**Background**

Toolrooms that make press dies, moulds and body panels need to check them on site. The work is long and heavy, and a crane sets it down. They need a horizontal arm coordinate measuring machine: an arm that carries a touch probe over a surface plate, driven by motors in three directions. We expect to sell 20 a year.

**Goals**

- Travels of 4000 mm along the plate, 1500 mm across it and 1500 mm in height.
- The stylus reaches the full length and width of a 3000 x 1500 mm plate to DIN 876, which is supplied with the machine.
- The plate stays open to the crane on three sides.
- 2 kg of head and probe at the arm's end.
- At least 0.3 m/s on every axis.
- Readings in steps of 5 µm or finer, and lengths right to 0.1 mm after error correction.
- The operator can qualify the stylus on the machine, upright or level.
- Neither a power cut nor a failed suspension may let the arm fall.

**Constraints**

- Room: 5.5 x 4.5 m of floor, all motion included, under a 3.5 m ceiling. At most 5.5 t in all.
- Shop air with oily dust, at 20 ± 2 °C. No compressed air at the machine.
- It runs from our existing controller cabinet, which takes 230 V and 1 kW and gives the drives 48 V.
- It takes indexing probe heads with a 14 mm shank.
- Build cost under €45,000 without the cabinet.
- We are machine builders with a slideway grinder but no hardening furnace. Tooling for any one piece must stay under €5,000.

## Design

**What the brief demands of the structure**

I estimate the moving masses as arm and head 17 kg, carriage 35, counterweight 52, column with brace and top drive 125, and saddle 140. With 2 kg of payload that is 371 kg along the plate. I accelerate every axis at 1 m/s².

With the arm fully out, its centre of gravity lies about 0.78 m from the column and the probe 1.83 m. That gives 17 x 9.81 x 0.78 + 2 x 9.81 x 1.83 = about 165 N m on the column. Stiffness decides the sizes, not strength.

**1. A column that travels beside the plate**

A moving table would carry a 3 m plate through 4 m and need 7 m of floor. A bridge needs a second track on the far side, where the crane works. So a saddle runs on a runway 4900 mm long, carries the column, and leaves three sides of the plate open.

**2. Rollers on one ground deck**

Air bearings need an air supply, and lapped ways this long don't suit the cost aim. Profiled rails need two long seats in line. I use thirteen crowned track rollers, 15 x 35 mm, on a deck that our own grinder finishes and on a bought rail.

- The deck is 610 x 25 mm wear plate of 450 HB, bought hard because we have no furnace. It is welded to a 300 x 300 x 12.5 mm hollow section, straightened, then ground.
- Six rollers carry the saddle in lanes at x = -200 and 110 mm. The arm's 165 N m shifts the 3640 N weight by 45 mm, so it stays between the lanes.
- Four rollers grip a hardened master rail under the deck from its sides and two from below. A hook with one roller holds the other edge down.
- Rack, rail and scale hang under the overhang, out of the dust but for the rack's teeth, which stand 5 mm out.

**3. Rack drive along the plate**

A 32 mm ball screw over 4.2 m whirls near 240 rpm; at a lead of 20 mm, 0.3 m/s needs 900. A rack has no such limit.

- Motor 0.6 N m, 20:1, pinion radius 22.5 mm: 0.6 x 20 x 0.9 / 0.0225 = 480 N. The load needs 371 N plus rolling drag. The rotor's own inertia draws on the 1440 N peak.
- The pinion is split, and four 45 N springs hold both flanks with 124 N at the pitch line. Hard acceleration exceeds that, so probing is done at steady speed.

**4. A light column, braced and squared**

The column is an aluminium extrusion, 182 mm square over its strips, with walls of 11.5 mm. It weighs about 57 kg. Steel of the same section would add 109 kg and use up the whole 480 N. I expect its die to fit the tooling limit.

Aluminium can't carry rollers, so eight strips of hard spring steel are bonded into milled seats and ground there. A welded sheet brace ties the column's top to the saddle. A screw with pitches of 2 and 1.5 mm squares the column, 0.5 mm a turn.

**5. Height: balance first, then drive**

Without a counterweight the motor would hold 54 x 9.81 = 530 N all day. A steel bar inside the column balances carriage and arm through a 30 mm toothed belt. That leaves 20 N of payload and 106 N to accelerate 106 kg, against 0.4 x 40 x 0.85 / 0.0458 = about 295 N.

A spring-applied brake holds the axis in a power cut. If the belt lets go, a sprung wedge on the carriage rises and jams on the column. Its ramp is 10°. Even with a friction of 0.2 on the ramp, which adds 11°, tan 21° = 0.38 is under the lining's 0.45, so it locks itself on a dry column; its grip on an oily one has to be tested.

**6. The carriage and the arm**

One aluminium casting holds both guideways, so their squareness is cut in one piece. Sixteen 10 x 26 mm rollers run on the column in stations 484 mm apart, and sixteen on the arm, 370 mm apart. Eccentric bushes set their preload.

The arm is an 80 mm square extrusion with the same kind of strips. Taken as a bare 77 mm tube with 4 mm walls, 2 kg at 1648 mm beyond the rollers lowers its end by 0.49 mm, with the bow between the two stations; its filled corners and steel strips reduce this. The arm's own weight adds to it. The error map removes both for one head; a head of another weight needs its own map.

Its drive gives 0.2 x 13.5 x 0.85 / 0.015 = about 150 N, and the arm needs 19 N plus friction. The arm is level, so it has no brake.

**7. Reading, stopping and wiring**

- Each axis has a tape scale read to 1 µm, two limit switches and a stop at each end. Two 65 J shock absorbers stop the saddle, whose energy I estimate at 34 J with its rotor. If the drive pushes on at its peak, 1440 x 0.025 = 36 J more overload them, so its cut-off at 0.5 mm of following error has to be tested.
- Five cables run through a chain beside the deck. Three of them, for the two upper motors and the carriage's signals, climb the brace, and a second chain serves the carriage. The probe's line passes through a coiled lead and the hollow arm.
- A stand with a 30 mm sphere screws onto the plate for qualifying.

**Making twenty a year**

- Saddle: sand-cast iron, a ribbed tray with raised pads for milling. Carriage: sand-cast aluminium round a core.
- Trucks, shoulders, roller bars, motor and head brackets: milled from plate or bar.
- Bushes, posts, cartridge: turned from bar.
- Pinions and the arm's rack: hobbed and milled, in that order, from C45 and left unhardened.
- Saddle covers and brace: laser-cut and folded steel.
- Shrouds, caps and hoods: 3 mm ABS, thermoformed with draft. Injection tools would break the tooling limit.
- Bought: plate to DIN 876, master rail, long rack, geared motors, bearings, belts, scales, chains, probe head.

**Assembly and service**

1. Weld, straighten, grind and drill the runway. Level it and the plate on jacks anchored to the floor.
2. Push the rail and rack lengths against dowels and screw them up.
3. Run the saddle on from the end, set its rollers, fit the stops, mesh the drive.
4. Dowel the column to its foot and the foot to the saddle.
5. Lower the counterweight into the column and the carriage, with its lower cap, over it.
6. Slide in the arm; fit its drive and ends. Lower the upper cap over the column now, because it can't pass the top plate.
7. Fit brace, top plate, height drive and belt; square the column.
8. Fit chains, cables, the other covers and the head; map the errors.

For a belt change, a bar through the column parks the counterweight. A hatch opens to the saddle's junction board.

**Check against the brief**

- Travels: met, 4000, 1500 and 1500 mm, with 30, 17 and 12 mm beyond them for braking. The height needs an estimated 11 of its 12, to be tested.
- Reach: the plate's length is met. An upright stylus misses the nearest 8 mm of its width; the first 15° notch of tilt covers that. It stops 68 mm above the plate, so low work stands on fixtures; touching the plate takes an extension bar 68 mm longer.
- Crane access: met on three sides.
- Payload 2 kg: met in drive force; droop is left to the map.
- Speed: met, 349 mm/s on the slowest axis.
- Steps: met, 1 µm. Accuracy of 0.1 mm: to be tested. 2 °C moves 4000 mm of steel by 0.09 mm and 1500 mm of aluminium by 0.07, so a contact thermometer must come with the machine, and the operator enters the temperatures of deck, column, arm and work into the correction.
- Qualifying: met; the sphere stands 327 mm up, and a level stylus comes down to 254.
- Falling arm: missed for a slow slide. Brake and wedge are provided; to be tested. The wedge trips only above 0.7 g, so it ignores a slow slide. A stronger spring is no cure: a limit switch stops a rise of 0.35 m/s in 11 mm, which already takes 0.57 g. Before release, an overspeed trigger must be fitted that pushes the wedge up against the column too, and be tested. How it senses the speed, where above 0.35 m/s it trips and how it moves the wedge have to be worked out.
- Floor: met for all motion, 4.95 x 3.89 m with the arm and stylus at their extremes. Safety scanners must watch a strip beyond that, at least 0.85 m deep for a person's reach alone. The room has only 0.55 m of length and 0.61 m of width to spare, so the strip doesn't fit in it. Height: met, 3165 mm. The carriage can't be lifted off the standing column under 3.5 m; a way to lay the column down has to be worked out.
- Mass: met by estimate, 4600 kg.
- Power: 377 W of rated shaft power against 1 kW; the full draw is to be tested.
- Head shank of 14 mm: met.
- Compressed air: met, none is used. Oily dust: wipers and sealed track rollers are fitted; to be tested.
- Cost, and tooling for each piece: not costed; both must be before release. Roller ways, stock bar, thermoformed covers and bought geared motors serve it.

Only the drives' following error guards the arm against a collision, so the guarding of people is missed. Before release, safety scanners must be fitted and tested that bring the drives to rest before anyone comes within reach, also of the gap under the arm's tail cap, and allow only a slow hold-to-run for setting up. The full stopping time, the depth of strip that follows from it and places from which plate and runway hide nobody have to be worked out, and the buyer has to say whether the floor beyond the room can be kept free. The model doesn't yet have these scanners, the wedge's overspeed trigger or the thermometer.

Weak spots still open:

- At its lowest the arm's tail cap passes 25 mm above the motor guard, and 13 mm at the buffer; the scanners must guard this gap.
- The saddle's brake needs an estimated 35 mm, and the buffer comes after 30, which leaves it 34 x 5 / 35 = 5 J.
- Only the floor anchors keep runway and plate in line; the buyer has to say how far the floor gives.
- If the belt breaks, the counterweight drops inside the column and wrecks its buffer post: 52 x 9.81 x 1.53 = 780 J needs a crushable stop.

design.py (build123d, millimetres) builds the pieces and their assembly, and ends with product, the parts list, where each made piece names the folder of its shop programs. Its other words: bodies: what moves as one, the first standing still; joins: how the copies of a body hold; joints: a tree, each at 0 in the pose drawn; stops: copies that meet at the end of a range; couples: gears, screws, belts and cables; springs: their two ends; cables: drawn only; order: each copy with the way it comes from, and how far; show: about six seconds of the product at work; stands: false if it is held, hung or bolted down; mounted: what a wall, door or bench holds; yearly: how many are made in a year; spec: the ratings, loads, sizes and flows of such a product; drives: what moves each axis; tools: tool points with their payload; unit: two parts of one bought reducer or screw. Part 1 of 5:

FILE: design.py
"""Horizontal-arm coordinate measuring machine with travels of 4000 x 1500 x 1500.

The origin lies on the floor under the column. The machine's X runs along y, its Y along x.
"""
import functools
import math
from contextlib import contextmanager

from build123d import *


UP, DOWN, RIGHT, LEFT, BACK, FRONT = (Vector(v) for v in ((0, 0, 1), (0, 0, -1), (1, 0, 0), (-1, 0, 0), (0, 1, 0), (0, -1, 0)))
STANDING = (Align.CENTER, Align.CENTER, Align.MIN)
CUT = Mode.SUBTRACT

EDGE_BREAK = 0.25  # brushed onto the cut edges of pieces that are too large to tumble

# Metric screws: pitch, clearance hole, head diameter, key
SCREWS = {3: (0.5, 3.4, 5.5, 2.5), 4: (0.7, 4.5, 7, 3), 5: (0.8, 5.5, 8.5, 4), 6: (1, 6.6, 10, 5), 8: (1.25, 9, 13, 6),
          10: (1.5, 11, 16, 8), 12: (1.75, 13.5, 18, 10), 16: (2, 17.5, 24, 14), 24: (3, 26, 36, 19)}
BUTTON_HEADS = {3: (5.7, 1.65, 2), 4: (7.6, 2.2, 2.5), 6: (10.5, 3.3, 4)}
SHOULDER_SCREW = {4: (5.5, 8.5, 8), 6: (8, 12, 9)}  # for the plastic covers: shoulder, head and length of thread
HOOD_SHOULDER = SHROUD_SHOULDER = 4

X_TRAVEL, Z_TRAVEL, Y_TRAVEL = (-1370, 2630), (-823, 677), (-615, 885)
OVERRUNS = (30, 12, 17)  # each axis's room to brake in, from a limit switch to its buffer
X_RANGE, Z_RANGE, Y_RANGE = ((low - overrun, high + overrun) for (low, high), overrun in zip((X_TRAVEL, Z_TRAVEL, Y_TRAVEL), OVERRUNS))

# Surface plate
PLATE_W, PLATE_L, PLATE_H = 1500, 3000, 300
PLATE_AT = (1075, 410, 625)
PLATE_SKIN, PLATE_RIM, PLATE_RIB = 42, 30, 22
PLATE_RIBS_X, PLATE_RIBS_Y = (-490, 0, 490), (-1000, -500, 0, 500, 1000)
PLATE_LEGS = [(x, y) for x in PLATE_RIBS_X[::2] for y in PLATE_RIBS_Y[::2]]
SPHERE_AT, SPHERE_TURN = (1124, 70), 6
SPHERE_D, SPHERE_STEM, SPHERE_STEM_D, SPHERE_FOOT = 30, 85, 10, (42, 40)
SPHERE_BASE = (120, 98, 8)  # across the flanges and the waist, and a flange's thickness
SPHERE_BASE_H, SPHERE_POST, SPHERE_STEP, SPHERE_LEAN = 120, (52, 126, 134), (44, 127), 20
SPHERE_WINDOW, SPHERE_WINDOW_R, SPHERE_BEVEL, SPHERE_CHAMFER = ((-39, 39), (20, 106)), 5.5, (16, 42), 9

# Runway
DECK_X, DECK_Z, DECK_T, DECK_CHAMFER = (-318, 292), 492, 25, 1
UNDER_Z = DECK_Z - DECK_T
# The deck is hard wear plate. After welding and straightening it is ground on top and under both overhangs, and the rollers run on it
DECK_STOCK, DECK_LAND = 0.5, 340  # the land on which the beam is welded stays as rolled
RUNWAY_Y, RUNWAY_L = -1820, 4900
RUNWAY_MID = RUNWAY_Y + RUNWAY_L / 2
BEAM_W, BEAM_H, BEAM_WALL, BEAM_X, BEAM_END_T = 300, 300, 12.5, 30, 6
BEAM_Z = UNDER_Z - DECK_STOCK - BEAM_H
CROSS_X, CROSS_W, CROSS_T, CROSS_PITCH, JACKS_X = (-410, 270), 100, 30, 1180, (-215, 230)
CROSS_Y = [RUNWAY_MID + CROSS_PITCH * k for k in range(-2, 3)]
JACK_SEAT, JACK_H = BEAM_Z - CROSS_T, 175
RAIL_X, RAIL_W, RAIL_H, RAIL_L = -200, 40, 50, 1600  # three stock lengths, butted
RAIL_Z, RAILS_Y = UNDER_Z - RAIL_H, [RUNWAY_MID + RAIL_L * k for k in (-1, 0, 1)]
RAIL_SCREWS, RAIL_SUNK = [(5, 200 * (k - 3.5)) for k in range(8)], 12  # from below, beside the lower rollers
STOP_DOWEL, STOP_DOWEL_IN, STOP_DOWELS_AT = (6, 20), 12, 600  # each length of rail and rack is pushed against two dowels
UNDER_ROLLER_X, HOOK_ROLLER_X, FLAT_ROLLER_X = RAIL_X - 11, 281, 110
STRIP_T, STRIP_PROUD, SEAT_PLAY = 2.5, 1.5, 0.4
TRAY_X, TRAY_W, TRAY_H, TRAY_T, TRAY_HOLE = -383, 104, 45, 2, 160  # one tray spans from a cross bar to the next
SOCKET_Y, SOCKET_Z, SOCKET_PITCH, SOCKET_PLATE_T, CHAIN_BRACKET_T = 900, 115, 26, 4, 3
STOP_W, STOP_H, STOPS_X = 50, 32, {-1: -5, 1: 195}
ABSORBER_D, ABSORBER_L, ABSORBER_STROKE, ABSORBER_H, ABSORBER_SUNK = 20, 92, 25, 13, 1
STRIKER_W, STRIKER_L, STRIKER_T, STRIKER_Z = 60, 88, 12, (496, 510, 534)  # its sole, its tongue's top and its flange's
STRIKER_SCREWS = [(x, 523) for x in (-18, 18)]

# Racks and pinions
BACKLASH = 0.06  # of the module, on rack and pinion each
PINION_TEETH = 30
X_MODULE, X_RACK_TEETH, X_RACK_W, X_RACK_H, X_PINION_W = 1.5, 318, 20, 20, 17  # three stock lengths, butted
X_RACK_L, X_RACK_TIPS = X_RACK_TEETH * X_MODULE * math.pi, DECK_X[0] - 5
X_RACK_MIDDLES = [X_RACK_L * (k + 0.5) for k in range(3)]
X_RACK_SCREWS, X_RACK_SUNK = [(middle + 250 * (k - 2.5), 8) for middle in X_RACK_MIDDLES for k in range(6)], 6  # along it, and from its back
X_MOTOR = (X_RACK_TIPS + X_MODULE - X_MODULE * PINION_TEETH / 2, -120)
X_RACK_Y = X_MOTOR[1] - (333.5 * math.pi + BACKLASH) * X_MODULE
Y_MODULE, Y_RACK_TEETH, Y_RACK_W, Y_RACK_H, Y_RACK_SUNK = 1, 556, 10, 10, 4.5
Y_RACK_SCREWS = [(6 + 68 * k) * math.pi * Y_MODULE for k in range(9)]  # from inside the arm, each under a tooth
# Each pinion is split: springs turn a loose ring against it, so that the two bear on opposite flanks of the rack
X_SCISSOR = dict(ring=6, hub=24, springs=4, radius=15.5)
Y_SCISSOR = dict(ring=4.5, hub=8, springs=2, radius=8)
PINION_SPRING = dict(wire=0.8, outer=4, active_coils=7, free_length=11.5, fitted_length=9)  # 45 N each
SPRING_POCKET, RING_PLAY = (5.2, 11.5, 2.1), 0.1
RING_TURN = math.degrees(4 * BACKLASH / PINION_TEETH)
PINION_GUARD, PINION_GUARD_H, PINION_GUARD_T, PINION_GUARD_GAP, PINION_GUARD_EARS = 32, 69, 3, 3, (39, 4)

# Rollers: bearing (bore, outside, width), bush (flats, flange, throw), screw (size, length, washer)
SMALL = dict(bearing=(10, 26, 8), bush=(13, 7, 0.3), screw=(6, 30, (12, 1.6)))
LARGE = dict(bearing=(15, 35, 11), bush=(18, 9, 0.5), screw=(10, 35, (20, 2)))
BAR_CLEAR, BAR_BACK, BAR_T, BAR_SCREWS, BAR_PITCH, BAR_POST = 7, 38, 30, 29, 22, 20
BAR_LIP, REBATE_DEPTH = (15, 2.5), 3  # a lip on each bar bears on a rebate in the carriage
TRUCK_L, TRUCK_BACK, TRUCK_T, TRUCK_AXIS, TRUCK_SCREWS, TRUCK_PITCH, LEDGE = 38, 50, 35, 19.5, 38, 18, 4
TRUCK_REACH = TRUCK_L / 2 + LARGE["bush"][1] + LARGE["bearing"][2] / 2
WIPER_T, WIPER_W = 3, 19

# Saddle
SADDLE_X, SADDLE_Y, SADDLE_Z, SADDLE_H = (-495, 255), 240, 500, 120
SADDLE_TOP = SADDLE_Z + SADDLE_H
SADDLE_SKIN, SADDLE_PAD = 14, 4
SADDLE_DRAINS = [(x, y) for x in (-200, 185) for y in (-165, 165)]
TOP_TRUCKS_X = (RAIL_X, FLAT_ROLLER_X - TRUCK_REACH)
LEDGE_AT = SADDLE_Z - DECK_Z
SHOULDER_X, SHOULDER_POST, SHOULDER_Z, SHOULDER_T, SHOULDER_SCREWS = (-436, -145), 108, (360, RAIL_Z - LEDGE_AT), 60, (-420, -384)
SHOULDER_WINDOW = (81, (382, 454), 8.5)  # the chain's way: its width, its heights and its corners
SIDE_STUD, SIDE_STUD_FLANGE, SIDE_STUD_ENDS = 16, (24, 3), (11, 22)  # below the shoulder, its thread and its tip end
HOOK_SEAT, HOOK_W, HOOK_T, HOOK_PAD, HOOK_Z, HOOK_SCREWS = 251, 44, 20, 12, (436, 497, 560), ((-12, 545), (12, 545))
CUP_D, CUP_BORE, CUP_FLANGE, CUP_T, CUP_SCREWS, CUP_FLOOR = 96, 84, 130, 10, 114, 512
BUFFER_D, BUFFER_H = 20, 20
COVER_X, COVER_Y, COVER_Z, COVER_T, COVER_BEVEL = (-515, 275), 325, (498, 660), 2, (28, 19)
COVER_SCREWS_X, SKIRT_SCREW = (-158, 175), (-6, 549)
COVER_RESTS = [(x, y) for x in (-468, 222) for y in (-215, 215)]  # posts under its corners
WELD_NUT = (9, 0.55, 3.5, 6)  # DIN 929 M4: flats, pilot, height and hole
GUARD_D, GUARD_WALL, GUARD_HOLE, GUARD_COLUMNS, GUARD_ROWS, GUARD_ROW = 144, 1, 4.5, 56, 36, 7
GUARD_H = GUARD_ROWS * GUARD_ROW
GUARD_FLANGE = ((-433, -257), (-278, -10))
GUARD_SCREWS = [(x, y) for x in (-421, -268) for y in (-254, -191, -88)] + [(-268, -25)]
HATCH = ((-433, -305), (50, 265))
HATCH_SCREWS = [(x, y) for x in (-424, -314) for y in (62, 253)]

# Posts: stops and stand-offs of the covers
POST_D, STUDS = 18, {6: 10, 8: 11}
LONG_POST, SKIRT_POST, MIDDLE_POST, SHORT_POST = 135, COVER_Y - COVER_T - SADDLE_Y, 55, 38
Z_POST_X, HIGH_STOP_D = -122, 22
TOP_BUFFER, TOP_SCREW = (-120, 11), (-120, -14)

# Column
COLUMN, COLUMN_STRIP_W, COLUMN_STRIP_AT, COLUMN_TOP = 91, 25, 67.5, 2972  # half its width over the strips
COLUMN_BORE, COLUMN_CORNER, COLUMN_PORT = 78, 28, 72
COLUMN_STRIP_Z, BAND_TOP = (650, 2962), 2870
KEEPER_X, KEEPER_SCREWS = (33, 88), (44, 83.5)
COLUMN_SCREWS, COLUMN_HOLE = ((-48, 2955), (48, 2955)), (-48, 808)
COLUMN_DOWELS, DOWEL_SLOT = ((-58, -81), (58, 81)), 12
FOOT, FOOT_T, FOOT_SCREWS, FOOT_DOWELS = 260, 25, 105, ((0, -108), (0, 108))
COLUMN_FOOT = SADDLE_TOP + FOOT_T
BAND_W = 30

# Brace: its edges as (x, height above the foot)
BRACE_D, BRACE_T, BRACE_FOOT_T = 60, 2.5, 15
BRACE_Z = SADDLE_TOP + BRACE_FOOT_T
BRACE_H = 2255
BRACE_BACK = ((-474, 0), (-281, BRACE_H))
BRACE_FRONT = ((-225, BRACE_H), (-288, 1435), (-276, 1215), (-307, 0))
BRACE_EARTH = (-285, 1185)  # the screw in the rear cheek
BRACE_HEAD_T, BRACE_WEB_X, BRACE_WEB_KNEE, BRACE_WINDOW = 24, -326, 1330, 1085
WEB_SCREWS = (15, 90)  # from the middle, and above the knee
BRACE_FOOT, BRACE_SCREWS = ((-488, -292), (-54, 54)), [(x, y) for x in (-465, -320) for y in (-42, 42)]
# The red block stands on the brace's front cheek; its sizes are from the grommet that it covers, and the plug's from the cheek
BLOCK_WIRE, BLOCK_X, BLOCK_Z, BLOCK_DEPTH, BLOCK_SCREWS, BLOCK_PLUG = (-346, 1226), (-20, 47), (-14, 28), 36, ((-5, 21), (22, 21)), (-14, -3)
BLOCK_SUNK, BLOCK_HOLLOW = 14.5, (20, 22)
ADJUSTER_X, ADJUSTER_HEX, ADJUSTER_FLANGE, ADJUSTER_SCREWS = -243, (2906, 2930), 76, 63

# Hood: plan and roof as (x, half width, top), from end to end
HOOD_WALL, HOOD_DRAFT, HOOD_CORNER = 3, 3, 8
LONG_HOOD, LONG_HOOD_Z = ((-48, 115, 3157), (104, 119, 3165), (459, 86, 3098)), 2968
SHORT_HOOD, SHORT_HOOD_Z = ((-299, 35, 3057), (-160, 88, 3122), (-33, 106, 3147)), 2958
SHORT_HOOD_SCREWS, LONG_HOOD_SCREWS = ((-64, -1), (-64, 1), (-240, 1)), ((0, 1), (200, 1), (400, 1))
TOP_T, TOP_STEP, HOOD_SCREWS_Z = 20, -26, 8
FLOOR_T, FLOOR_X, FLOOR_NOTCH, FLOOR_SCREWS = 1.5, 92, (106, (-20, 45)), ((180, -101), (180, 101), (438, 0))

# Z drive
BELT_W, BELT_PITCH, BELT_BACK, BELT_LAND, BELT_TOOTH, BELT_GAP = 30, 8, 1.55, 0.69, 3.2, 12.5  # HTD 8M; the gap is from the strips to its back
Z_TEETH, Z_AXIS_H, Z_SUNK, Z_BEARING, Z_BLOCK_X, Z_BLOCK_T = 36, 58, 2, (17, 35, 10), 22, 16
Z_RADIUS = Z_TEETH * BELT_PITCH / (2 * math.pi)
Z_AXIS = (-COLUMN - BELT_GAP + BELT_BACK + Z_RADIUS, COLUMN_TOP + TOP_T - Z_SUNK + Z_AXIS_H)
Z_MOTOR_X, Z_BRACKET_T, COUPLING_X, COUPLING_D, COUPLING_L, COUPLING_HUB = 140, 12, 47, 55, 78, 30
BELT_KEEPER_D, BELT_KEEPER_ENDS, BELT_KEEPER_H = 16, 12, 56.5  # it stands 1.1 off the belt's back, a third of a tooth
Z_BLOCK, Z_BRACKET, Z_FOOT_H = (48, 33), (64, 41), 16  # width, and screws from the middle
ANCHOR_W, ANCHOR_H, ANCHOR_T, ANCHOR_FOOT, CLAMP_TEETH, CLAMP_GROOVE = 60, 54, 8, 25, 6, 5.5
CLAMP_SCREWS = [(x, z) for x in (-24, 24) for z in (18, 42)]
WEIGHT, WEIGHT_L, WEIGHT_CORE, WHEEL_D = 120, 495, 22, 50
WEIGHT_CLEAR = 15  # it stops so far short of its buffer, and keeps the belt taut
WEIGHT_Z = COLUMN_FOOT + LONG_POST + BUFFER_H + WEIGHT_CLEAR + Z_RANGE[1]
TRIM, TRIM_SCREWS = (110, 310, 6), (-90, 90)
WHEEL_SQUEEZE = 0.8  # the soft tyres take up the tolerance of the extruded bore
WHEEL_OFF = 15  # the lower wheels stand off centre one way and the upper the other, so that it can't twist
PARKING, PARKING_HOLE = (35, WEIGHT_L - 80), 13  # a bar of 12 through the column parks the weight at the top while the belt is off

# Carriage, with heights from the arm's axis
ARM_Y, ARM_Z = -160, 1805
CARRIAGE_Z, CARRIAGE_X, CARRIAGE_FRONT, CARRIAGE_PARTING = (-140, 314), 170, -238, -100
SLEEVE_BORE, SLEEVE_BACK, SLEEVE_FLANGE, ARM_WINDOW, END_WALL_BACK = 97, 104, 129, 49, -80
CAP_POSTS = [(x, y) for x in (-112, 112) for y in (-115, 115)]
Y_PINION, Y_MOTOR, Y_BEARING = (80, 59.5), (170, 181), (12, 24, 6)
Y_PULLEYS, Y_BELT_W, Y_BELT_PITCH = (24, 72), 9, 3  # HTD 3M
Y_PLATE_T, CARTRIDGE_D, CARTRIDGE_L, CARTRIDGE_SCREWS = 8, 32, 76, 42
Y_PLATE_SCREWS = ((20, 94), (125, 94), (160, 50))

# Fall catch: a spring carries 0.3 of a wedge's weight, so that it rises and jams on the column when the carriage drops at more than 0.7 g
CATCH_SEAT, CATCH_BACK, CATCH_Z, CATCH_W, CATCH_SCREWS = 110, 140, (-65, 90), 30, (-55, 80)
RAMP_FOOT, RAMP_ANGLE, WEDGE_H, WEDGE_PIN, LINING_T, CATCH_GAP = (128, -30), 10, 50, -11, 3, 1.5
CATCH_SPRING = dict(wire=0.5, outer=8.4, active_coils=36, free_length=57, fitted_length=30)

# Shrouds: corners and the middles of the edges between them, anticlockwise from the lower left
SHROUD_CORNERS = ((-238, -181), (226, -106), (244, 412), (-205, 243))
SHROUD_MIDDLES = ((-22, -139), (253, 176), (26, 361), (-242, 7))
SHROUD_SEAM, SHROUD_WALL, SHROUD_FLARE, SHROUD_DRAFT = -55, 3, 10, 3
SHROUD_CROWN, SHROUD_CROWN_AT, SHROUD_FACE = 2600, (5, 110), {-1: -305, 1: 197}
DOME_AT, DOME_R, DOME_H = (80, 141), 190, 21
SHROUD_POSTS, SHROUD_POST_OFF = ((-1, -90), (1, 120), (1, 240)), 14  # side and height
# Pale caps: x, y and height of the rim, then of the closed end
UPPER_CAP = (((-178, 167), (-221, 156), 240), ((-142, 140), (-213, 148), 402))
LOWER_CAP = (((-184, 158), (-262, 155), -107), ((-180, 141), (-255, 148), -181))
CAP_WALL = 3
# The ledge at the foot of the upper cap's left wall caps the rear shroud's corner: its outer edge's ends and height, and its top's slope
CAP_LEDGE, CAP_LEDGE_Z, CAP_LEDGE_SLOPE, CAP_GAP = ((-216, -53), (-206, 142)), 250, 22, 1.5
CAP_RELIEF = ((-190, -58), (262, 294))  # the rounded relief in front of the ledge
CAP_NOTCH = ((-90, -20), 254)  # the right wall clears the shrouds' upper posts

# Arm
ARM, ARM_STRIP_W, ARM_STRIP_AT, ARM_ROLLER_AT, ARM_X = 40, 20, 26, 28, (-1160, 890)
ARM_BORE, ARM_CORNER, ARM_PORT = 34.5, 15, 30.5
ARM_RIB, ARM_KEY_HOLE = (16, 31.5), 6.5  # the rib under the rack, and the holes in the underside through which its screws go in
END_T, END_WIRE, TAIL_CAP, TAIL_CAP_L, PIN_D, PIN_L = 12, 24, 82, 33, 12, 30
TAIL_HOLLOW, TAIL_FLOOR, TAIL_RECESS, TAIL_SEAT = 62, 17, 30, 25  # the wall that holds the socket lies from floor to seat
NOSE = ARM_X[1] + END_T
HEAD_X, HEAD_TOP, HEAD_D, HEAD_SHANK, HEAD_TILT = 948, -55, 48, 14, 48
BRACKET_W, BRACKET_BACK, BRACKET_L, BRACKET_LUGS, BRACKET_SCREWS = 36, 27, 80, ((HEAD_TOP, -35), (-17, -2)), ((-10, -26), (10, -26))
PROBE_SEAT, EXTENSION_L, PROBE_L, STYLUS_L, STYLUS_BALL = 18, 100, 38, 28, 4
JACK_SCREW_X, GLAND_L = -6, 18
HEAD_COIL, HEAD_COIL_PATH = (14, 3, 9), ((938, -162, 1822), (950, -170, 1819), (959, -184, 1813), (958, -190, 1798), (956, -190, 1785))
COIL_D, COIL_WIRE, COIL_TURNS = 18, 4.5, 100
COIL_PATH = ((-434, -45, 1805), (-499, -52, 1687), (-604, -66, 1534), (-750, -98, 1415), (-892, -132, 1412), (-1040, -150, 1518), (-1145, -160, 1665), (-1188, -160, 1728))

# Scales and switches
SENSOR_GAP, SENSOR_T, SENSOR_SCREWS, MAGNET_LINE, HEAD_WIRE = 38, 5, ((-160, 7), (160, 7)), 11, 45
READ_HEAD, READ_GAP, READ_SCREWS, SHIM_T, GROMMET = (36, 14, 14), 1, 12, 1, 14
SCALE_W, SCALE_T, MAGNET_L, LIMIT_AT = 6, 0.3, 54, 160
SWITCHES = LIMIT_AT - MAGNET_L // 2 - 2  # a switch trips 2 short of its magnet, at the end of the travel
X_SCALE, X_SCALE_X = (-1450, 2710), -275  # under the deck, between rack and rail
Z_SCALE, Z_HEAD = (1000, 2640), 87
Y_SCALE, Y_SCALE_Z = (-1020, 662), -7

# Cable chains: bend radius, height, width and pitch; where the bend is; free links in the fixed and the moving run, together more than half the stroke
X_CHAIN, X_CHAIN_BEND, X_CHAIN_LINKS = (110, 30, 75, 40), -920, (36, 19)
Z_CHAIN, Z_CHAIN_BEND, Z_CHAIN_LINKS = (75, 24, 50, 30), (-227.5, 1228), (12, 15)
X_END_SCREWS, Z_END_SCREWS = (23, 42.5), (18, 14)  # of the end links, from the pivot and from the middle
X_END_FOOT, Z_END_FOOT, Z_END_GRIP = 0.2, 5.5, 2.7  # how far an end link stands out of its chain, and what is left under its screws' heads

# Junction boards
BOARD, BOARD_T, BOARD_STANDOFF = (90, 60), 1.6, 8
BOARD_HOLES = [(x, y) for x in (-40, 40) for y in (-25, 25)]
BOARD_TRUNK, BOARD_COUNTERS, BOARD_LIMITS, BOARD_PROBE = (0, -21), [(x, 23) for x in (-22, 0, 22)], [(x, 11) for x in (-30, -15, 0, 15)], (30, 11)
SADDLE_BOARD, CARRIAGE_BOARD = (-370, 150), (-62, 110)

# Geared servomotors: gearbox and motor (diameter, length), pilot, screws (size, circle), shaft (diameter, length, collar), encoder
X_DRIVE = dict(gearbox=(75, 95), motor=(80, 165), pilot=50, screws=(6, 62), shaft=(16, 65, 42.5), encoder=(58, 32), ratio=20, torque=0.6, brake=True)
Z_DRIVE = dict(gearbox=(63, 90), motor=(63, 140), pilot=40, screws=(5, 52), shaft=(14, 45, 4), encoder=(44, 22), ratio=40, torque=0.4, brake=True)
Y_DRIVE = dict(gearbox=(52, 50), motor=(53, 110), pilot=28, screws=(5, 40), shaft=(8, 29, 4), encoder=(44, 22), ratio=4.5, torque=0.2, brake=False)
BRAKE = (56, 29)


# ---------------------------------------------------------------- features

def at(point, way=UP, across=None):
    """A place whose z points along way and whose x points across."""
    return Location(Plane(point, x_dir=across, z_dir=way))


def both(size):
    return -size, size


def square(size):
    return [(x, y) for x in both(size) for y in both(size)]


def circle_of(d, count, first=45, centre=(0, 0)):
    turns = [math.radians(first + 360 * k / count) for k in range(count)]
    return [(centre[0] + d / 2 * math.cos(t), centre[1] + d / 2 * math.sin(t)) for t in turns]


def level(points, z):
    return [(x, y, z) for x, y in points]


def upright(points, y):
    return [(x, y, z) for x, z in points]


def slab(xs, ys, zs, mode=Mode.ADD):
    with Locations((min(xs), min(ys), min(zs))):
        Box(abs(xs[1] - xs[0]), abs(ys[1] - ys[0]), abs(zs[1] - zs[0]), align=Align.MIN, mode=mode)


def rod(d, z0, z1, mode=Mode.ADD):
    with Locations((0, 0, min(z0, z1))):
        Cylinder(d / 2, abs(z1 - z0), align=STANDING, mode=mode)


def oblong(xs, ys, radius=0, plane=Plane.XY):
    with BuildSketch(plane) as shape:
        with Locations((sum(xs) / 2, sum(ys) / 2)):
            size = abs(xs[1] - xs[0]), abs(ys[1] - ys[0])
            RectangleRounded(*size, radius) if radius else Rectangle(*size)
    return shape.sketch


def section(points):
    """Half the section of a turned piece, from (diameter, z) points."""
    with BuildSketch(Plane.XZ) as shape:
        Polygon(*[(d / 2, z) for d, z in points], align=None)
    return shape.sketch


def folded(points, thick, plane):
    """The section of a sheet along its middle, bent at an inside radius of one thickness."""
    with BuildSketch(plane) as shape:
        with BuildLine():
            FilletPolyline(*points, radius=1.5 * thick)
        trace(line_width=thick)
    return shape.sketch


def brush(edges, thick):
    """Breaks a sheet's cut edges, but not the short ones across its thickness."""
    chamfer([edge for edge in edges if edge.length > 1.05 * thick], EDGE_BREAK)


def sink(points, face, outline):
    tool = Solid.revolve(Face(Wire.make_polygon([(d / 2, 0, -z) for d, z in outline])), 360, Axis.Z)
    with Locations(*[at(p, face) for p in points]):
        add(tool, clean=False, mode=CUT)


HOLES = []


def listed(points, face, **sizes):
    HOLES.extend({"at": Vector(point), "face": face, **sizes} for point in points)


def drilled(points, face, d, depth, counterbore=None, blind=False, reamed=False):
    """Holes into the face that looks along face; a blind one ends in the drill's point."""
    mouth = [(counterbore[0], 0), counterbore, (d, counterbore[1])] if counterbore else [(d, 0)]
    sink(points, face, [(0, 0), *mouth, (d, depth), (0, depth + 0.3 * d * blind)])
    listed(points, face, d=d, depth=depth, counterbore=counterbore, blind=blind, reamed=reamed)


def spot_faced(points, face, d, depth):
    sink(points, face, [(0, 0), (d, 0), (d, depth), (0, depth)])
    listed(points, face, counterbore=(d, depth))


def cleared(points, face, size, depth, sunk=0):
    """Clearance holes for screws, with their heads sunk so deep."""
    _, hole, head, _ = SCREWS[size]
    drilled(points, face, hole, depth, (math.ceil(head + 1), sunk) if sunk else None)


def tapped(points, face, size, depth, through=False, pitch=None):
    pitch = pitch or SCREWS[size][0]
    core = round(size - pitch, 1)
    pilot = depth if through else depth + 2.5 * pitch
    sink(points, face, [(0, 0), (size, 0), (size, depth), *([(0, depth)] if through else [(core, depth), (core, pilot), (0, pilot + 0.3 * core)])])
    listed(points, face, d=core, depth=pilot, blind=not through, tap=size, pitch=pitch, tap_depth=depth)


def keyway(width, length, z, floor):
    """A round-ended slot for a DIN 6885 key, on the +x side of a shaft along z."""
    with BuildSketch(Plane.YZ.offset(floor)) as slot:
        with Locations((0, z)):
            SlotOverall(length, width, rotation=90)
    extrude(slot.sketch, amount=width + 2, mode=CUT)


def arc_through(points):
    """Centre and radius of the circle through three points."""
    arc = Edge.make_three_point_arc(*points)
    return arc.arc_center, arc.radius


def gear_outline(module, teeth):
    """Involute teeth of 20 degrees, with a tooth on +x."""
    pitch = module * teeth / 2
    base, root, tip = pitch * math.cos(math.radians(20)), pitch - 1.25 * module, pitch + module
    involute = lambda r: math.tan(math.acos(base / r)) - math.acos(base / r)
    half = lambda r: (math.pi / 2 - BACKLASH) / teeth + involute(pitch) - involute(max(r, base))
    on = lambda r, side: Vector(r, 0).rotate(Axis.Z, math.degrees(side * half(r)))
    with BuildLine() as tooth:
        for side in (-1, 1):
            Line(on(root, side), on(base, side))
            ThreePointArc(on(base, side), on(pitch, side), on(tip, side))
        ThreePointArc(on(tip, -1), on(tip, 0), on(tip, 1))
        Line(on(root, 1), on(root, -1).rotate(Axis.Z, 360 / teeth))
    return Face(Wire([edge.rotate(Axis.Z, 360 * k / teeth) for k in range(teeth) for edge in tooth.edges()]))


def rack_outline(module, teeth, height, plane):
    """A rack along x with its back on y = 0; it begins and ends in the middle of a tooth."""
    pitch, slope = module * math.pi, math.tan(math.radians(20))
    gap = pitch / 4 + BACKLASH * module / 2
    flank = [(gap + module * slope, height), (gap - 1.25 * module * slope, height - 2.25 * module)]
    gaps = [((k + 0.5) * pitch + u, h) for k in range(teeth) for u, h in [(-u, h) for u, h in flank] + flank[::-1]]
    return plane * Face(Wire.make_polygon([(teeth * pitch, height), *gaps[::-1], (0, height), (0, 0), (teeth * pitch, 0)]))


# ---------------------------------------------------------------- surface plate and runway

SPHERE_HOLE = (SPHERE_AT[0] - PLATE_AT[0], SPHERE_AT[1] - PLATE_AT[1], 0)


def make_surface_plate():
    xs, ys = ([-size / 2 + PLATE_RIM - PLATE_RIB / 2, *ribs, size / 2 - PLATE_RIM + PLATE_RIB / 2] for size, ribs in ((PLATE_W, PLATE_RIBS_X), (PLATE_L, PLATE_RIBS_Y)))
    pockets = []
    for x0, x1 in zip(xs, xs[1:]):
        for y0, y1 in zip(ys, ys[1:]):
            with BuildPart() as pocket:
                extrude(oblong((x0 + PLATE_RIB / 2, x1 - PLATE_RIB / 2), (y0 + PLATE_RIB / 2, y1 - PLATE_RIB / 2), 18, Plane.XY.offset(-PLATE_H)), PLATE_H - PLATE_SKIN, taper=1.5)
                fillet(pocket.edges().group_by(Axis.Z)[-1], 8)
            pockets.append(pocket.part)
    leg = PLATE_AT[2] - JACK_SEAT
    with BuildPart() as foot:  # a crossed leg with a boss, under a crossing of ribs
        Cone(20, 23.5, leg - PLATE_H + 1, align=STANDING)
        for turn in (0, 90):
            extrude(oblong(both(75), both(PLATE_RIB / 2 - 4), 5, Plane.XY.rotated((0, 0, turn))), leg - PLATE_H + 1, taper=-1)
        fillet([edge for edge in foot.edges() if edge.length > 100 and edge.center().Z > 1 and edge.center().X ** 2 + edge.center().Y ** 2 < 30 ** 2 and edge.is_interior], 3)
    with BuildPart() as plate:
        extrude(oblong(both(PLATE_W / 2), both(PLATE_L / 2), 12), -PLATE_H, taper=1)
        add(pockets, mode=CUT)
        with Locations(*level(PLATE_LEGS, -leg)):
            add(foot.part)
        tapped(level(PLATE_LEGS, -leg), DOWN, 24, 48)
        tapped([SPHERE_HOLE], UP, 10, 24)
    return plate.part


def make_sphere_base():
    (flange, waist, rim), top, hole = SPHERE_BASE, SPHERE_BASE_H, SCREWS[10][1]
    with BuildPart() as base:
        revolve(section([(hole, 0), (flange, 0), (flange, rim), (waist, rim), (waist, top - rim), (flange, top - rim), (flange, top - 1), (flange - 2, top), (hole, top)]), Axis.Z)
    return base.part


SPHERE_SEAT = Pos(0, (SPHERE_POST[1] - SPHERE_STEP[0]) / 2, SPHERE_STEP[1]) * Rot(0, -SPHERE_LEAN, 0)


def sphere_frame(below=0):
    """The frame's outline and window, drawn on below its sole."""
    (_, length, height), (run, drop) = SPHERE_POST, SPHERE_BEVEL
    end = length / 2
    with BuildSketch(Plane.YZ) as side:
        Polygon((-end, -below), (end, -below), (end, height), (run - end, height), (-end, height - drop), align=None)
        add(oblong(*SPHERE_WINDOW, SPHERE_WINDOW_R), mode=CUT)
    return side.sketch


def make_sphere_post():
    """A frame of two chamfered posts, with a leaning seat at its far end."""
    thick = SPHERE_POST[0]
    with BuildPart() as post:
        extrude(sphere_frame(2 * SPHERE_CHAMFER), thick / 2, both=True)
        chamfer(post.faces().filter_by(Axis.X).edges(), SPHERE_CHAMFER)
        split(bisect_by=Plane.XY, keep=Keep.TOP)
        with Locations(SPHERE_SEAT):
            slab(both(thick), (-SPHERE_STEP[0] / 2, SPHERE_STEP[0]), (0, 20), CUT)
        tapped([(0, 0, 0)], DOWN, 10, SPHERE_WINDOW[1][0], through=True)
        tapped([SPHERE_SEAT.position], Plane(SPHERE_SEAT).z_dir, 8, 14)
    return post.part


def make_beam():
    with BuildPart() as beam:
        with BuildSketch(Plane.XZ):
            RectangleRounded(BEAM_W, BEAM_H, 2 * BEAM_WALL)
            RectangleRounded(BEAM_W - 2 * BEAM_WALL, BEAM_H - 2 * BEAM_WALL, BEAM_WALL, mode=CUT)
        extrude(amount=RUNWAY_L / 2 - 20, both=True)
        chamfer([edge for end in beam.faces().filter_by(Axis.Y) for edge in end.outer_wire().edges()], EDGE_BREAK)
    return beam.part


def make_beam_end():
    with BuildPart() as end:
        with BuildSketch():
            RectangleRounded(BEAM_W - BEAM_WALL, BEAM_H - BEAM_WALL, 1.5 * BEAM_WALL)
            Circle(10, mode=CUT)  # vent
        extrude(amount=BEAM_END_T)
    return end.part


def make_cross_bar():
    with BuildPart() as bar:
        slab(CROSS_X, both(CROSS_W / 2), (0, CROSS_T))
        chamfer(bar.faces().filter_by(Axis.X).edges(), EDGE_BREAK)
        tapped([(x, 0, CROSS_T) for x in JACKS_X], UP, 24, CROSS_T, through=True)
    return bar.part


STOP_Y = {side: X_RANGE[side > 0] + side * (SADDLE_Y + STRIKER_L + ABSORBER_STROKE - ABSORBER_SUNK) for side in (-1, 1)}
STOP_SCREWS = [(x, STOP_W / 2 + y) for x, y in square(17.5)]
RAIL_PLACES = [Pos(RAIL_X, y, RAIL_Z) for y in RAILS_Y]
RACK_AT = at((X_RACK_TIPS + X_RACK_H, X_RACK_Y, UNDER_Z - X_RACK_W / 2), LEFT, BACK)
STOP_DOWELS = [(back + STOP_DOWEL[0] / 2, middle + y) for back, middles in ((RAIL_X + RAIL_W / 2, RAILS_Y), (X_RACK_TIPS + X_RACK_H, [X_RACK_Y + y for y in X_RACK_MIDDLES]))
               for middle in middles for y in both(STOP_DOWELS_AT)]


def make_deck():
    """One flush face, z = 0; rail, rack and scale lie under its outer overhang."""
    under = lambda points: [(x, y - RUNWAY_MID, -DECK_T) for x, y in points]
    with BuildPart() as deck:
        slab(DECK_X, both(RUNWAY_L / 2), (-DECK_T, 0))
        chamfer(deck.edges().group_by(Axis.Z)[-1], DECK_CHAMFER)
        slab([BEAM_X + x for x in both(DECK_LAND / 2)], both(RUNWAY_L / 2), (-DECK_T - DECK_STOCK, -DECK_T))
        brush(deck.faces().filter_by(Axis.Y).edges().filter_by(lambda edge: edge.center().Z < -DECK_T / 2), DECK_CHAMFER)
        tapped(under((RAIL_X + x, middle + y) for middle in RAILS_Y for x, y in RAIL_SCREWS), DOWN, 8, 15)
        tapped(under((X_RACK_TIPS + X_RACK_H - x, X_RACK_Y + y) for y, x in X_RACK_SCREWS), DOWN, 5, 14)
        drilled(under(STOP_DOWELS), DOWN, STOP_DOWEL[0], STOP_DOWEL_IN + 3, blind=True, reamed=True)  # for ISO 2338 dowels
        tapped([(STOPS_X[side] + x, STOP_Y[side] + side * y - RUNWAY_MID, 0) for side in (-1, 1) for x, y in STOP_SCREWS], UP, 6, 14)
    return deck.part


def flat_strip(length, width, thick):
    with BuildPart() as strip:
        Box(length, width, thick, align=STANDING)
    return strip.part


def make_end_stop():
    """Holds a shock absorber; its face toward the saddle is y = 0."""
    with BuildPart() as stop:
        slab(both(STOP_W / 2), (0, STOP_W), (0, STOP_H))
        cleared(level(STOP_SCREWS, STOP_H), UP, 6, STOP_H, sunk=6.5)
        tapped([(0, 0, ABSORBER_H)], FRONT, ABSORBER_D, STOP_W, through=True, pitch=1.5)  # M20 x 1.5, for the shock absorber
        tapped([(0, STOP_W / 2, STOP_H)], UP, 6, STOP_H - ABSORBER_H - ABSORBER_D / 2 + 1, through=True)
    return stop.part


X_ENDS_Y = [X_CHAIN_BEND + links * X_CHAIN[3] + X_END_SCREWS[0] for links in X_CHAIN_LINKS]


def make_chain_tray(brushed=True):
    """A channel along x."""
    side, floor = (TRAY_W - TRAY_T) / 2, TRAY_T / 2
    with BuildPart() as tray:
        extrude(folded([(-side, TRAY_H), (-side, floor), (side, floor), (side, TRAY_H)], TRAY_T, Plane.YZ), CROSS_PITCH, dir=RIGHT)
        extrude(oblong((TRAY_HOLE - 30, TRAY_HOLE + 35), both(38), 8), TRAY_T, mode=CUT)  # cable way
        cleared([(X_ENDS_Y[0] - CROSS_Y[1], y, TRAY_T) for y in both(X_END_SCREWS[1])], UP, 5, TRAY_T)
        if brushed:
            brush(tray.faces().filter_by(Axis.X).edges() + tray.edges().group_by(Axis.Z)[-1], TRAY_T)
    return tray.part


SOCKETS_X = [SOCKET_PITCH * k for k in range(-2, 3)]


def make_socket_plate():
    drop, t = BEAM_Z - SOCKET_Z, SOCKET_PLATE_T
    with BuildPart() as plate:
        extrude(folded([(45, -t / 2), (t / 2, -t / 2), (t / 2, -drop - 22)], t, Plane.YZ), 2.8 * SOCKET_PITCH, both=True)
        drilled([(x, t, -drop) for x in SOCKETS_X], BACK, 16.5, t)  # for panel sockets M16 x 1.5
    return plate.part


# ---------------------------------------------------------------- rollers, posts and sensor bars

def bush(kind, eccentric):
    (bore, _, width), (flats, flange, throw) = kind["bearing"], kind["bush"]
    end = flange + width - 0.2
    with BuildPart() as piece:
        with BuildSketch():
            RegularPolygon(flats / 2, 6, major_radius=False)
        extrude(amount=flange)
        revolve(section([(0, flange), (bore, flange), (bore, end - 0.3), (bore - 0.6, end), (0, end)]), Axis.Z)
        drilled([(-throw * eccentric, 0, end)], UP, kind["screw"][0] + 0.2, end)
    return piece.part


def make_small_bush():
    return bush(SMALL, False)


def make_small_eccentric():
    return bush(SMALL, True)


def make_large_bush():
    return bush(LARGE, False)


def make_large_eccentric():
    return bush(LARGE, True)


SMALL_REACH = SMALL["bush"][1] + SMALL["bearing"][2] / 2
SMALL_R, LARGE_R = SMALL["bearing"][1] / 2, LARGE["bearing"][1] / 2
COLUMN_BAR, ARM_BAR = (COLUMN_STRIP_AT - SMALL_REACH, 45), (ARM_ROLLER_AT - SMALL_REACH, 9)  # half length, screws


def roller_bar(half, screws, threads):
    """Carries a roller on each end; the guide's face is y = 0 and the casting's z = 0."""
    with BuildPart() as bar:
        slab(both(half), (BAR_CLEAR, BAR_BACK), (0, BAR_T))
        slab(both(half), (BAR_CLEAR, BAR_LIP[0]), (-BAR_LIP[1], 0))
        cleared([(x, BAR_SCREWS, BAR_T) for x in both(screws)], UP, 6, BAR_T, sunk=6.5)
        tapped(level(threads, BAR_T), UP, 6, 12)
        for side in (-1, 1):
            tapped([(side * half, SMALL_R, BAR_T / 2)], RIGHT * side, 6, min(half, 17), through=half <= 17)
    return bar.part


def make_column_bar():
    return roller_bar(*COLUMN_BAR, [(x, BAR_SCREWS) for x in both(BAR_PITCH / 2)])


def make_arm_bar():
    return roller_bar(*ARM_BAR, [(0, BAR_POST)])


def make_truck():
    """Its ledge bears under the saddle's sole, or on the shoulder's top; the guide's face is y = 0."""
    with BuildPart() as truck:
        slab(both(TRUCK_L / 2), (LEDGE_AT - LEDGE, TRUCK_BACK), (0, TRUCK_T))
        slab(both(TRUCK_L / 2), (LEDGE_AT - LEDGE, LEDGE_AT), (-LEDGE, 0))
        cleared([(x, TRUCK_SCREWS, TRUCK_T) for x in both(TRUCK_PITCH / 2)], UP, 8, TRUCK_T, sunk=9)
        tapped([(TRUCK_L / 2, LARGE_R, TRUCK_AXIS)], RIGHT, 10, TRUCK_L, through=True)
    return truck.part


def wiper(half, strips, width, gap):
    """A felt frame with a tongue on each strip, open at +y."""
    with BuildPart() as felt:
        with BuildSketch():
            RectangleRounded(2 * (half + WIPER_W), 2 * (half + WIPER_W), WIPER_W - BAR_CLEAR)
            Rectangle(2 * (half + BAR_CLEAR), 2 * (half + BAR_CLEAR), mode=CUT)
            with PolarLocations(half + BAR_CLEAR / 2, 4):
                with GridLocations(1, 2 * strips, 1, 2):
                    Rectangle(BAR_CLEAR, width)
            with Locations((0, half)):
                Rectangle(gap, 4 * WIPER_W, mode=CUT)
        extrude(amount=WIPER_T)
    return felt.part


def make_column_wiper():
    return wiper(COLUMN, COLUMN_STRIP_AT, COLUMN_STRIP_W, ANCHOR_W + 4)


def make_arm_wiper():
    return wiper(ARM, ARM_STRIP_AT, ARM_STRIP_W, POST_D + 4)


TRACK_WIPER = (38, 16, 8)


def make_track_wiper():
    return flat_strip(*TRACK_WIPER)


def stud_root(size):
    return size - 1.4 * SCREWS[size][0]


def studded(d, length, size=6):
    """A round piece that stands on z = 0 with a stud below."""
    root, end = stud_root(size), -STUDS[size]
    return section([(0, end), (root, end), (size, end + (size - root) / 2), (size, -2), (root, -2), (root, 0), (d, 0), (d, length - 0.5), (d - 1, length), (0, length)])


def post(length, size=6):
    with BuildPart() as piece:
        revolve(studded(POST_D, length, size), Axis.Z)
        tapped([(0, 0, length)], UP, 6, 13)
        drilled([(POST_D / 2, 0, 10)], RIGHT, 4.2, POST_D)  # for a tommy bar
    return piece.part


def make_long_post():
    return post(LONG_POST)


def make_skirt_post():
    return post(SKIRT_POST)


def make_middle_post():
    return post(MIDDLE_POST)


def make_short_post():
    return post(SHORT_POST)


def make_low_stop():
    return post(LONG_POST, 8)


def peg(d, length, size):
    with BuildPart() as piece:
        revolve(studded(d, length, size), Axis.Z)
        drilled([(d / 2, 0, 5)], RIGHT, 3.2, d)  # for a tommy bar
    return piece.part


def make_stop_pin():
    return peg(PIN_D, PIN_L, 6)


def make_high_stop():
    return peg(HIGH_STOP_D, SHORT_POST, 8)


def sensor_holes():
    top = SENSOR_GAP + SENSOR_T
    cleared([(x, 0, top) for x in both(READ_SCREWS)], UP, 3, SENSOR_T)
    drilled([(HEAD_WIRE, 0, top)], UP, GROMMET, SENSOR_T)
    tapped([(x, MAGNET_LINE, top) for x in both(SWITCHES)], UP, 8, SENSOR_T, through=True, pitch=1)  # M8 x 1, for the switches' barrels


def make_sensor_bar():
    """The guide's face is z = 0, and the scale runs along x."""
    with BuildPart() as bar:
        slab(both(CARRIAGE_X), (-15, 25), (SENSOR_GAP, SENSOR_GAP + SENSOR_T))
        sensor_holes()
        cleared(level(SENSOR_SCREWS, SENSOR_GAP + SENSOR_T), UP, 5, SENSOR_T)
    return bar.part


BRIDGE_L, BRIDGE_SCREWS = 450, [(x, 7) for x in both(SADDLE_Y - SHOULDER_T / 2)]
BRIDGE_SLEEVE = (6.4, 16, UNDER_Z - SENSOR_GAP - SENSOR_T - SHOULDER_Z[1])


def make_sensor_bridge():
    """Lies across both shoulders, and looks up at the deck, z = 0."""
    with BuildPart() as bridge:
        slab(both(BRIDGE_L / 2), (-15, 25), (SENSOR_GAP, SENSOR_GAP + SENSOR_T))
        sensor_holes()
        cleared(level(BRIDGE_SCREWS, SENSOR_GAP + SENSOR_T), UP, 6, SENSOR_T)
    return bridge.part


SPACER_H = SENSOR_GAP - READ_GAP - READ_HEAD[2] - SHIM_T


def head_packing(height):
    with BuildPart() as packing:
        Box(*READ_HEAD[:2], height, align=STANDING)
        cleared([(x, 0, height) for x in both(READ_SCREWS)], UP, 3, height)
    return packing.part


def make_head_spacer():
    return head_packing(SPACER_H)


def make_head_shim():
    """Peeled until the read head has its gap."""
    return head_packing(SHIM_T)


# ---------------------------------------------------------------- saddle

SADDLE_BOARD_AT = at((*SADDLE_BOARD, SADDLE_TOP), UP, FRONT)
CUP_WIRE = (X_MOTOR[0] - CUP_SCREWS / 2, X_MOTOR[1])
BRACE_WAY = ((-430, -386), both(14))
TRUNK_WAY, SENSOR_WAY = (-436, SADDLE_BOARD[1]), (SADDLE_BOARD[0], 80)
SADDLE_PADS = (((-490, -275), both(SADDLE_Y - 4)), (both(FOOT / 2 + 4), both(FOOT / 2 + 4)), ((-175, 192), both(18)),
               *[((x - 18, x + 18), (y - 18, y + 18)) for x, y in COVER_RESTS[2:]])
SADDLE_STOCK = 3
HOOK_SEAT_W, HOOK_SEAT_H = HOOK_W + 24, HOOK_Z[2] + 4 - SADDLE_Z

@functools.cache
def saddle_casting():
    """As cast: a ribbed tray, open below, with pads on top."""
    deck, depth = SADDLE_H - SADDLE_PAD, SADDLE_H - SADDLE_PAD - SADDLE_SKIN + SADDLE_STOCK
    cells = [((-479, -282), both(180)), ((-360, -284), both(216))]
    cells += [(xs, ys) for xs in ((-270, -111), (-99, 99), (111, 239)) for ys in ((-216, -111), both(99), (111, 216))]
    pockets = []
    for xs, ys in cells:
        with BuildPart() as pocket:
            extrude(oblong(xs, ys, 16, Plane.XY.offset(-SADDLE_STOCK)), depth, taper=1.5)
            fillet(pocket.edges().group_by(Axis.Z)[-1], 6)
        pockets.append(pocket.part)
    with BuildPart() as casting:
        extrude(oblong(SADDLE_X, both(SADDLE_Y + SADDLE_STOCK + 2), 8, Plane.XY.offset(deck)), -deck - SADDLE_STOCK, taper=1)
        add(pockets[0], mode=CUT)
        add(pockets[1:], mode=CUT)
        with Locations(*level(FOOT_DOWELS, 55)):
            Cone(18, 21, deck - 57, align=STANDING)
        fillet(casting.edges(Select.NEW), 2.5)
        for xs, ys in SADDLE_PADS:
            extrude(oblong(xs, ys, 10, Plane.XY.offset(deck)), SADDLE_PAD + SADDLE_STOCK, taper=5)
        fillet([edge for edge in casting.edges().filter_by_position(Axis.Z, deck - 0.01, deck + 0.01) if edge.is_interior], 2.5)
    return casting.part


def make_saddle():
    with BuildPart() as saddle:
        add(saddle_casting())
        slab((-600, 300), both(SADDLE_Y), (0, SADDLE_H), Mode.INTERSECT)
        skin = SADDLE_PAD + SADDLE_SKIN + 1
        drilled(level(SADDLE_DRAINS, SADDLE_H), UP, 6.6, skin)
        drilled([(*X_MOTOR, SADDLE_H)], UP, CUP_D + 4, skin)
        drilled([(*CUP_WIRE, SADDLE_H)], UP, 11, skin)
        drilled(level([TRUNK_WAY, SENSOR_WAY], SADDLE_H), UP, 25, skin)
        extrude(oblong(*BRACE_WAY, 12, Plane.XY.offset(SADDLE_H)), -skin, mode=CUT)
        tapped(level(circle_of(CUP_SCREWS, 4, centre=X_MOTOR), SADDLE_H), UP, 6, skin, through=True)
        tapped(level(BRACE_SCREWS, SADDLE_H), UP, 10, skin + 4, through=True)
        tapped(level(square(FOOT_SCREWS), SADDLE_H), UP, 16, 30)
        drilled(level(FOOT_DOWELS, SADDLE_H), UP, 10, 24, blind=True, reamed=True)  # for ISO 2338 dowels
        tapped([(x, 0, SADDLE_H) for x in COVER_SCREWS_X] + level(COVER_RESTS, SADDLE_H), UP, 6, 12)
        tapped([(SADDLE_BOARD_AT * Pos(p)).position - UP * SADDLE_Z for p in BOARD_HOLES], UP, 3, 8)
        cleared([(x, y, SADDLE_H) for x in SHOULDER_SCREWS for y in both(SADDLE_Y - SHOULDER_T / 2)], UP, 16, SADDLE_H)
        extrude(oblong((HOOK_SEAT, HOOK_SEAT + 30), both(HOOK_SEAT_W / 2), 10), HOOK_SEAT_H, mode=CUT)
        tapped([(HOOK_SEAT, y, z - SADDLE_Z) for y, z in HOOK_SCREWS], RIGHT, 8, 15, through=True)
        for side in (-1, 1):
            striker = [(STOPS_X[side] + x, z - SADDLE_Z) for x, z in STRIKER_SCREWS]
            trucks = [(x + dx, DECK_Z + TRUCK_SCREWS - SADDLE_Z) for x in TOP_TRUCKS_X for dx in both(TRUCK_PITCH / 2)]
            tapped(upright(trucks + striker, side * SADDLE_Y), BACK * side, 8, 16.5)
            tapped(upright([(SKIRT_SCREW[0], SKIRT_SCREW[1] - SADDLE_Z)], side * SADDLE_Y), BACK * side, 6, 12)
    return saddle.part


UNDER_TRUCK_X = UNDER_ROLLER_X - TRUCK_REACH
SIDE_ROLLERS_X = [RAIL_X + side * (RAIL_W / 2 + LARGE_R) for side in (-1, 1)]
CHAIN_SCREWS = [(TRAY_X + x, 371) for x in both(22)]


def make_shoulder():
    """Reaches round the deck's edge to the master rail, with a window for the chain; its top is z = 0."""
    (x0, x1), (z0, z1), (width, heights, corner) = SHOULDER_X, (z - SADDLE_Z for z in SHOULDER_Z), SHOULDER_WINDOW
    with BuildPart() as shoulder:
        with BuildSketch(Plane.XZ) as side:
            Polygon((x0, z0), (x1, z0), (x1, z1), (x0 + SHOULDER_POST, z1), (x0 + SHOULDER_POST, 0), (x0, 0), align=None)
            fillet(side.vertices().sort_by_distance((x0 + SHOULDER_POST, z1))[0], 16)
            chamfer(side.vertices().sort_by_distance((x0, z0))[0], 20)
            add(oblong([TRAY_X + x for x in both(width / 2)], [z - SADDLE_Z for z in heights], corner), mode=CUT)
        extrude(amount=SHOULDER_T / 2, both=True)
        tapped([(x, 0, 0) for x in SHOULDER_SCREWS], UP, 16, 24)
        drilled([(x, 0, z1) for x in SIDE_ROLLERS_X], UP, SIDE_STUD + 0.03, z1 - z0, reamed=True)
        tapped([(X_SCALE_X - BRIDGE_SCREWS[0][1], 0, z1)], UP, 6, 14)
        trucks = [(UNDER_TRUCK_X + x, RAIL_Z - TRUCK_SCREWS - SADDLE_Z) for x in both(TRUCK_PITCH / 2)]
        for side in (-1, 1):
            tapped(upright(trucks, side * SHOULDER_T / 2), BACK * side, 8, 16.5)
        tapped(upright([(x, z - SADDLE_Z) for x, z in CHAIN_SCREWS], SHOULDER_T / 2), BACK, 5, 12)
    return shoulder.part


SIDE_STUD_GRIP = SHOULDER_Z[1] - SHOULDER_Z[0]


def make_eccentric_stud():
    """Carries a side roller off its centre; it is turned by a tommy bar and locked by a nut, both from below."""
    (flange, rim), d = SIDE_STUD_FLANGE, SIDE_STUD
    threaded, tip = (-SIDE_STUD_GRIP - end for end in SIDE_STUD_ENDS)
    with BuildPart() as stud:
        revolve(section([(0, tip), (d - 4, tip), (d - 3, tip + 0.5), (d - 3, threaded - 1.5), (d, threaded), (d, 0), (flange, 0), (flange, rim), (0, rim)]), Axis.Z)
        tapped([(LARGE["bush"][2], 0, rim)], UP, 10, 17)
        drilled([((d - 3) / 2, 0, tip + 5)], RIGHT, 5, d - 3)
    return stud.part


HOOK_ROLLER = (HOOK_ROLLER_X + TRUCK_REACH - TRUCK_L / 2, 0, UNDER_Z - LARGE_R)


def make_hook():
    """Reaches round the deck's other edge, and holds that side of the saddle down."""
    leg, (low, arm, top) = HOOK_ROLLER[0], HOOK_Z
    inner = [(leg, arm), (HOOK_SEAT + HOOK_PAD, arm + HOOK_T)]
    with BuildPart() as hook:
        with BuildSketch(Plane.XZ) as side:
            Polygon((HOOK_SEAT, arm), inner[0], (leg, low), (leg + HOOK_T, low), (leg + HOOK_T, arm + HOOK_T), inner[1], (HOOK_SEAT + HOOK_PAD, top), (HOOK_SEAT, top), align=None)
            fillet([side.vertices().sort_by_distance(corner)[0] for corner in inner], 7.5)
        extrude(amount=HOOK_W / 2, both=True)
        cleared([(HOOK_SEAT, y, z) for y, z in HOOK_SCREWS], LEFT, 8, HOOK_PAD)
        tapped([(leg + HOOK_T, *HOOK_ROLLER[1:])], RIGHT, 10, HOOK_T, through=True)
    return hook.part


def make_striker():
    """Its tongue reaches through the cover's skirt to a shock absorber; the saddle's end is y = 0."""
    sole, tongue, top = STRIKER_Z
    with BuildPart() as striker:
        slab(both(STRIKER_W / 2), (0, STRIKER_L), (sole, tongue))
        slab(both(STRIKER_W / 2), (0, STRIKER_T), (sole, top))
        cleared(upright(STRIKER_SCREWS, 0), FRONT, 8, STRIKER_T)
    return striker.part


X_CHAIN_Z = BEAM_Z + TRAY_T + X_END_FOOT + X_CHAIN[1] / 2 + X_CHAIN[0]
CHAIN_BRACKET_Z = X_CHAIN_Z + X_CHAIN[0] - X_CHAIN[1] / 2 - X_END_FOOT


def make_chain_bracket():
    """A shelf behind the front shoulder's window; the chain's end link stands on z = 0."""
    t, end = CHAIN_BRACKET_T, X_ENDS_Y[1] + SADDLE_Y - SHOULDER_T
    with BuildPart() as bracket:
        extrude(folded([(t / 2, -27), (t / 2, -t / 2), (end + 12, -t / 2)], t, Plane.YZ), X_END_SCREWS[1] + 10, both=True)
        cleared([(x - TRAY_X, t, z - CHAIN_BRACKET_Z) for x, z in CHAIN_SCREWS], BACK, 5, t)
        cleared([(x, end, 0) for x in both(X_END_SCREWS[1])], UP, 5, t)
    return bracket.part


def make_motor_cup():
    """Hangs the X drive in the saddle; its floor is z = 0."""
    seat, size, circle = SADDLE_TOP - CUP_FLOOR, *X_DRIVE["screws"]
    pilot, top = X_DRIVE["pilot"] + 0.05, seat + CUP_T
    with BuildPart() as cup:
        revolve(section([(pilot, -CUP_T), (CUP_D - 2, -CUP_T), (CUP_D, 1 - CUP_T), (CUP_D, seat), (CUP_FLANGE, seat), (CUP_FLANGE, top), (CUP_BORE + 2, top),
                         (CUP_BORE, top - 1), (CUP_BORE, 0), (pilot + 1, 0), (pilot, -0.5)]), Axis.Z)
        cleared(level(circle_of(circle, 4), -CUP_T), DOWN, size, CUP_T)
        drilled(level(circle_of(CUP_SCREWS, 4), top), UP, 8.5, CUP_T)  # wide, to set the mesh
        drilled([(-CUP_SCREWS / 2, 0, top)], UP, 10.5, CUP_T)  # for the motor's cable
        tapped([(0, y, -CUP_T) for y in both(PINION_GUARD_EARS[0])], DOWN, 4, CUP_T, through=True)
    return cup.part


X_KEYWAY = X_DRIVE["shaft"][0] / 2 + 2.3
X_PINION_L = X_PINION_W + X_SCISSOR["ring"] + RING_PLAY


def spring_pockets(scissor, z, ring=False):
    """Half the room of each spring, which is seated at one end in the pinion and at the other in the ring."""
    width, length, _ = SPRING_POCKET
    with BuildSketch(Plane.XY.offset(z)) as pockets:
        with PolarLocations(scissor["radius"], scissor["springs"], 45 - RING_TURN * ring):
            with Locations((0, (PINION_SPRING["fitted_length"] - length) * (ring - 0.5))):
                RectangleRounded(width, length, 0.8)
    return pockets.sketch


def make_x_pinion():
    bore, hub, end = X_DRIVE["shaft"][0] + 0.01, X_SCISSOR["hub"], X_PINION_L
    with BuildPart() as pinion:
        extrude(gear_outline(X_MODULE, PINION_TEETH), X_PINION_W, dir=UP)
        extrude(spring_pockets(X_SCISSOR, X_PINION_W), -SPRING_POCKET[2], mode=CUT)
        revolve(section([(0, X_PINION_W), (hub, X_PINION_W), (hub, end - 0.3), (hub - 0.6, end), (0, end)]), Axis.Z)
        revolve(section([(0, 0), (bore + 1, 0), (bore, 0.5), (bore, end - 0.5), (bore + 1, end), (0, end)]), Axis.Z, mode=CUT)
        slab((0, X_KEYWAY), both(SMALL_KEY[0] / 2), (0, end), CUT)  # DIN 6885 keyway
    return pinion.part


def scissor_ring(module, scissor, face):
    """The loose half of a split pinion; face is the height of its side with the pockets."""
    with BuildPart() as ring:
        extrude(gear_outline(module, PINION_TEETH), scissor["ring"], dir=UP)
        rod(scissor["hub"] + 0.05, 0, scissor["ring"], CUT)
        extrude(spring_pockets(scissor, face, True), SPRING_POCKET[2], both=True, mode=CUT)
    return ring.part


def make_x_pinion_ring():
    return scissor_ring(X_MODULE, X_SCISSOR, 0)


def coil_spring(spring):
    with BuildPart() as coil:
        rod(spring["outer"], 0, spring["fitted_length"])
        rod(spring["outer"] - 2 * spring["wire"], 0, spring["fitted_length"], CUT)
    return coil.part


def make_pinion_spring():
    return coil_spring(PINION_SPRING)
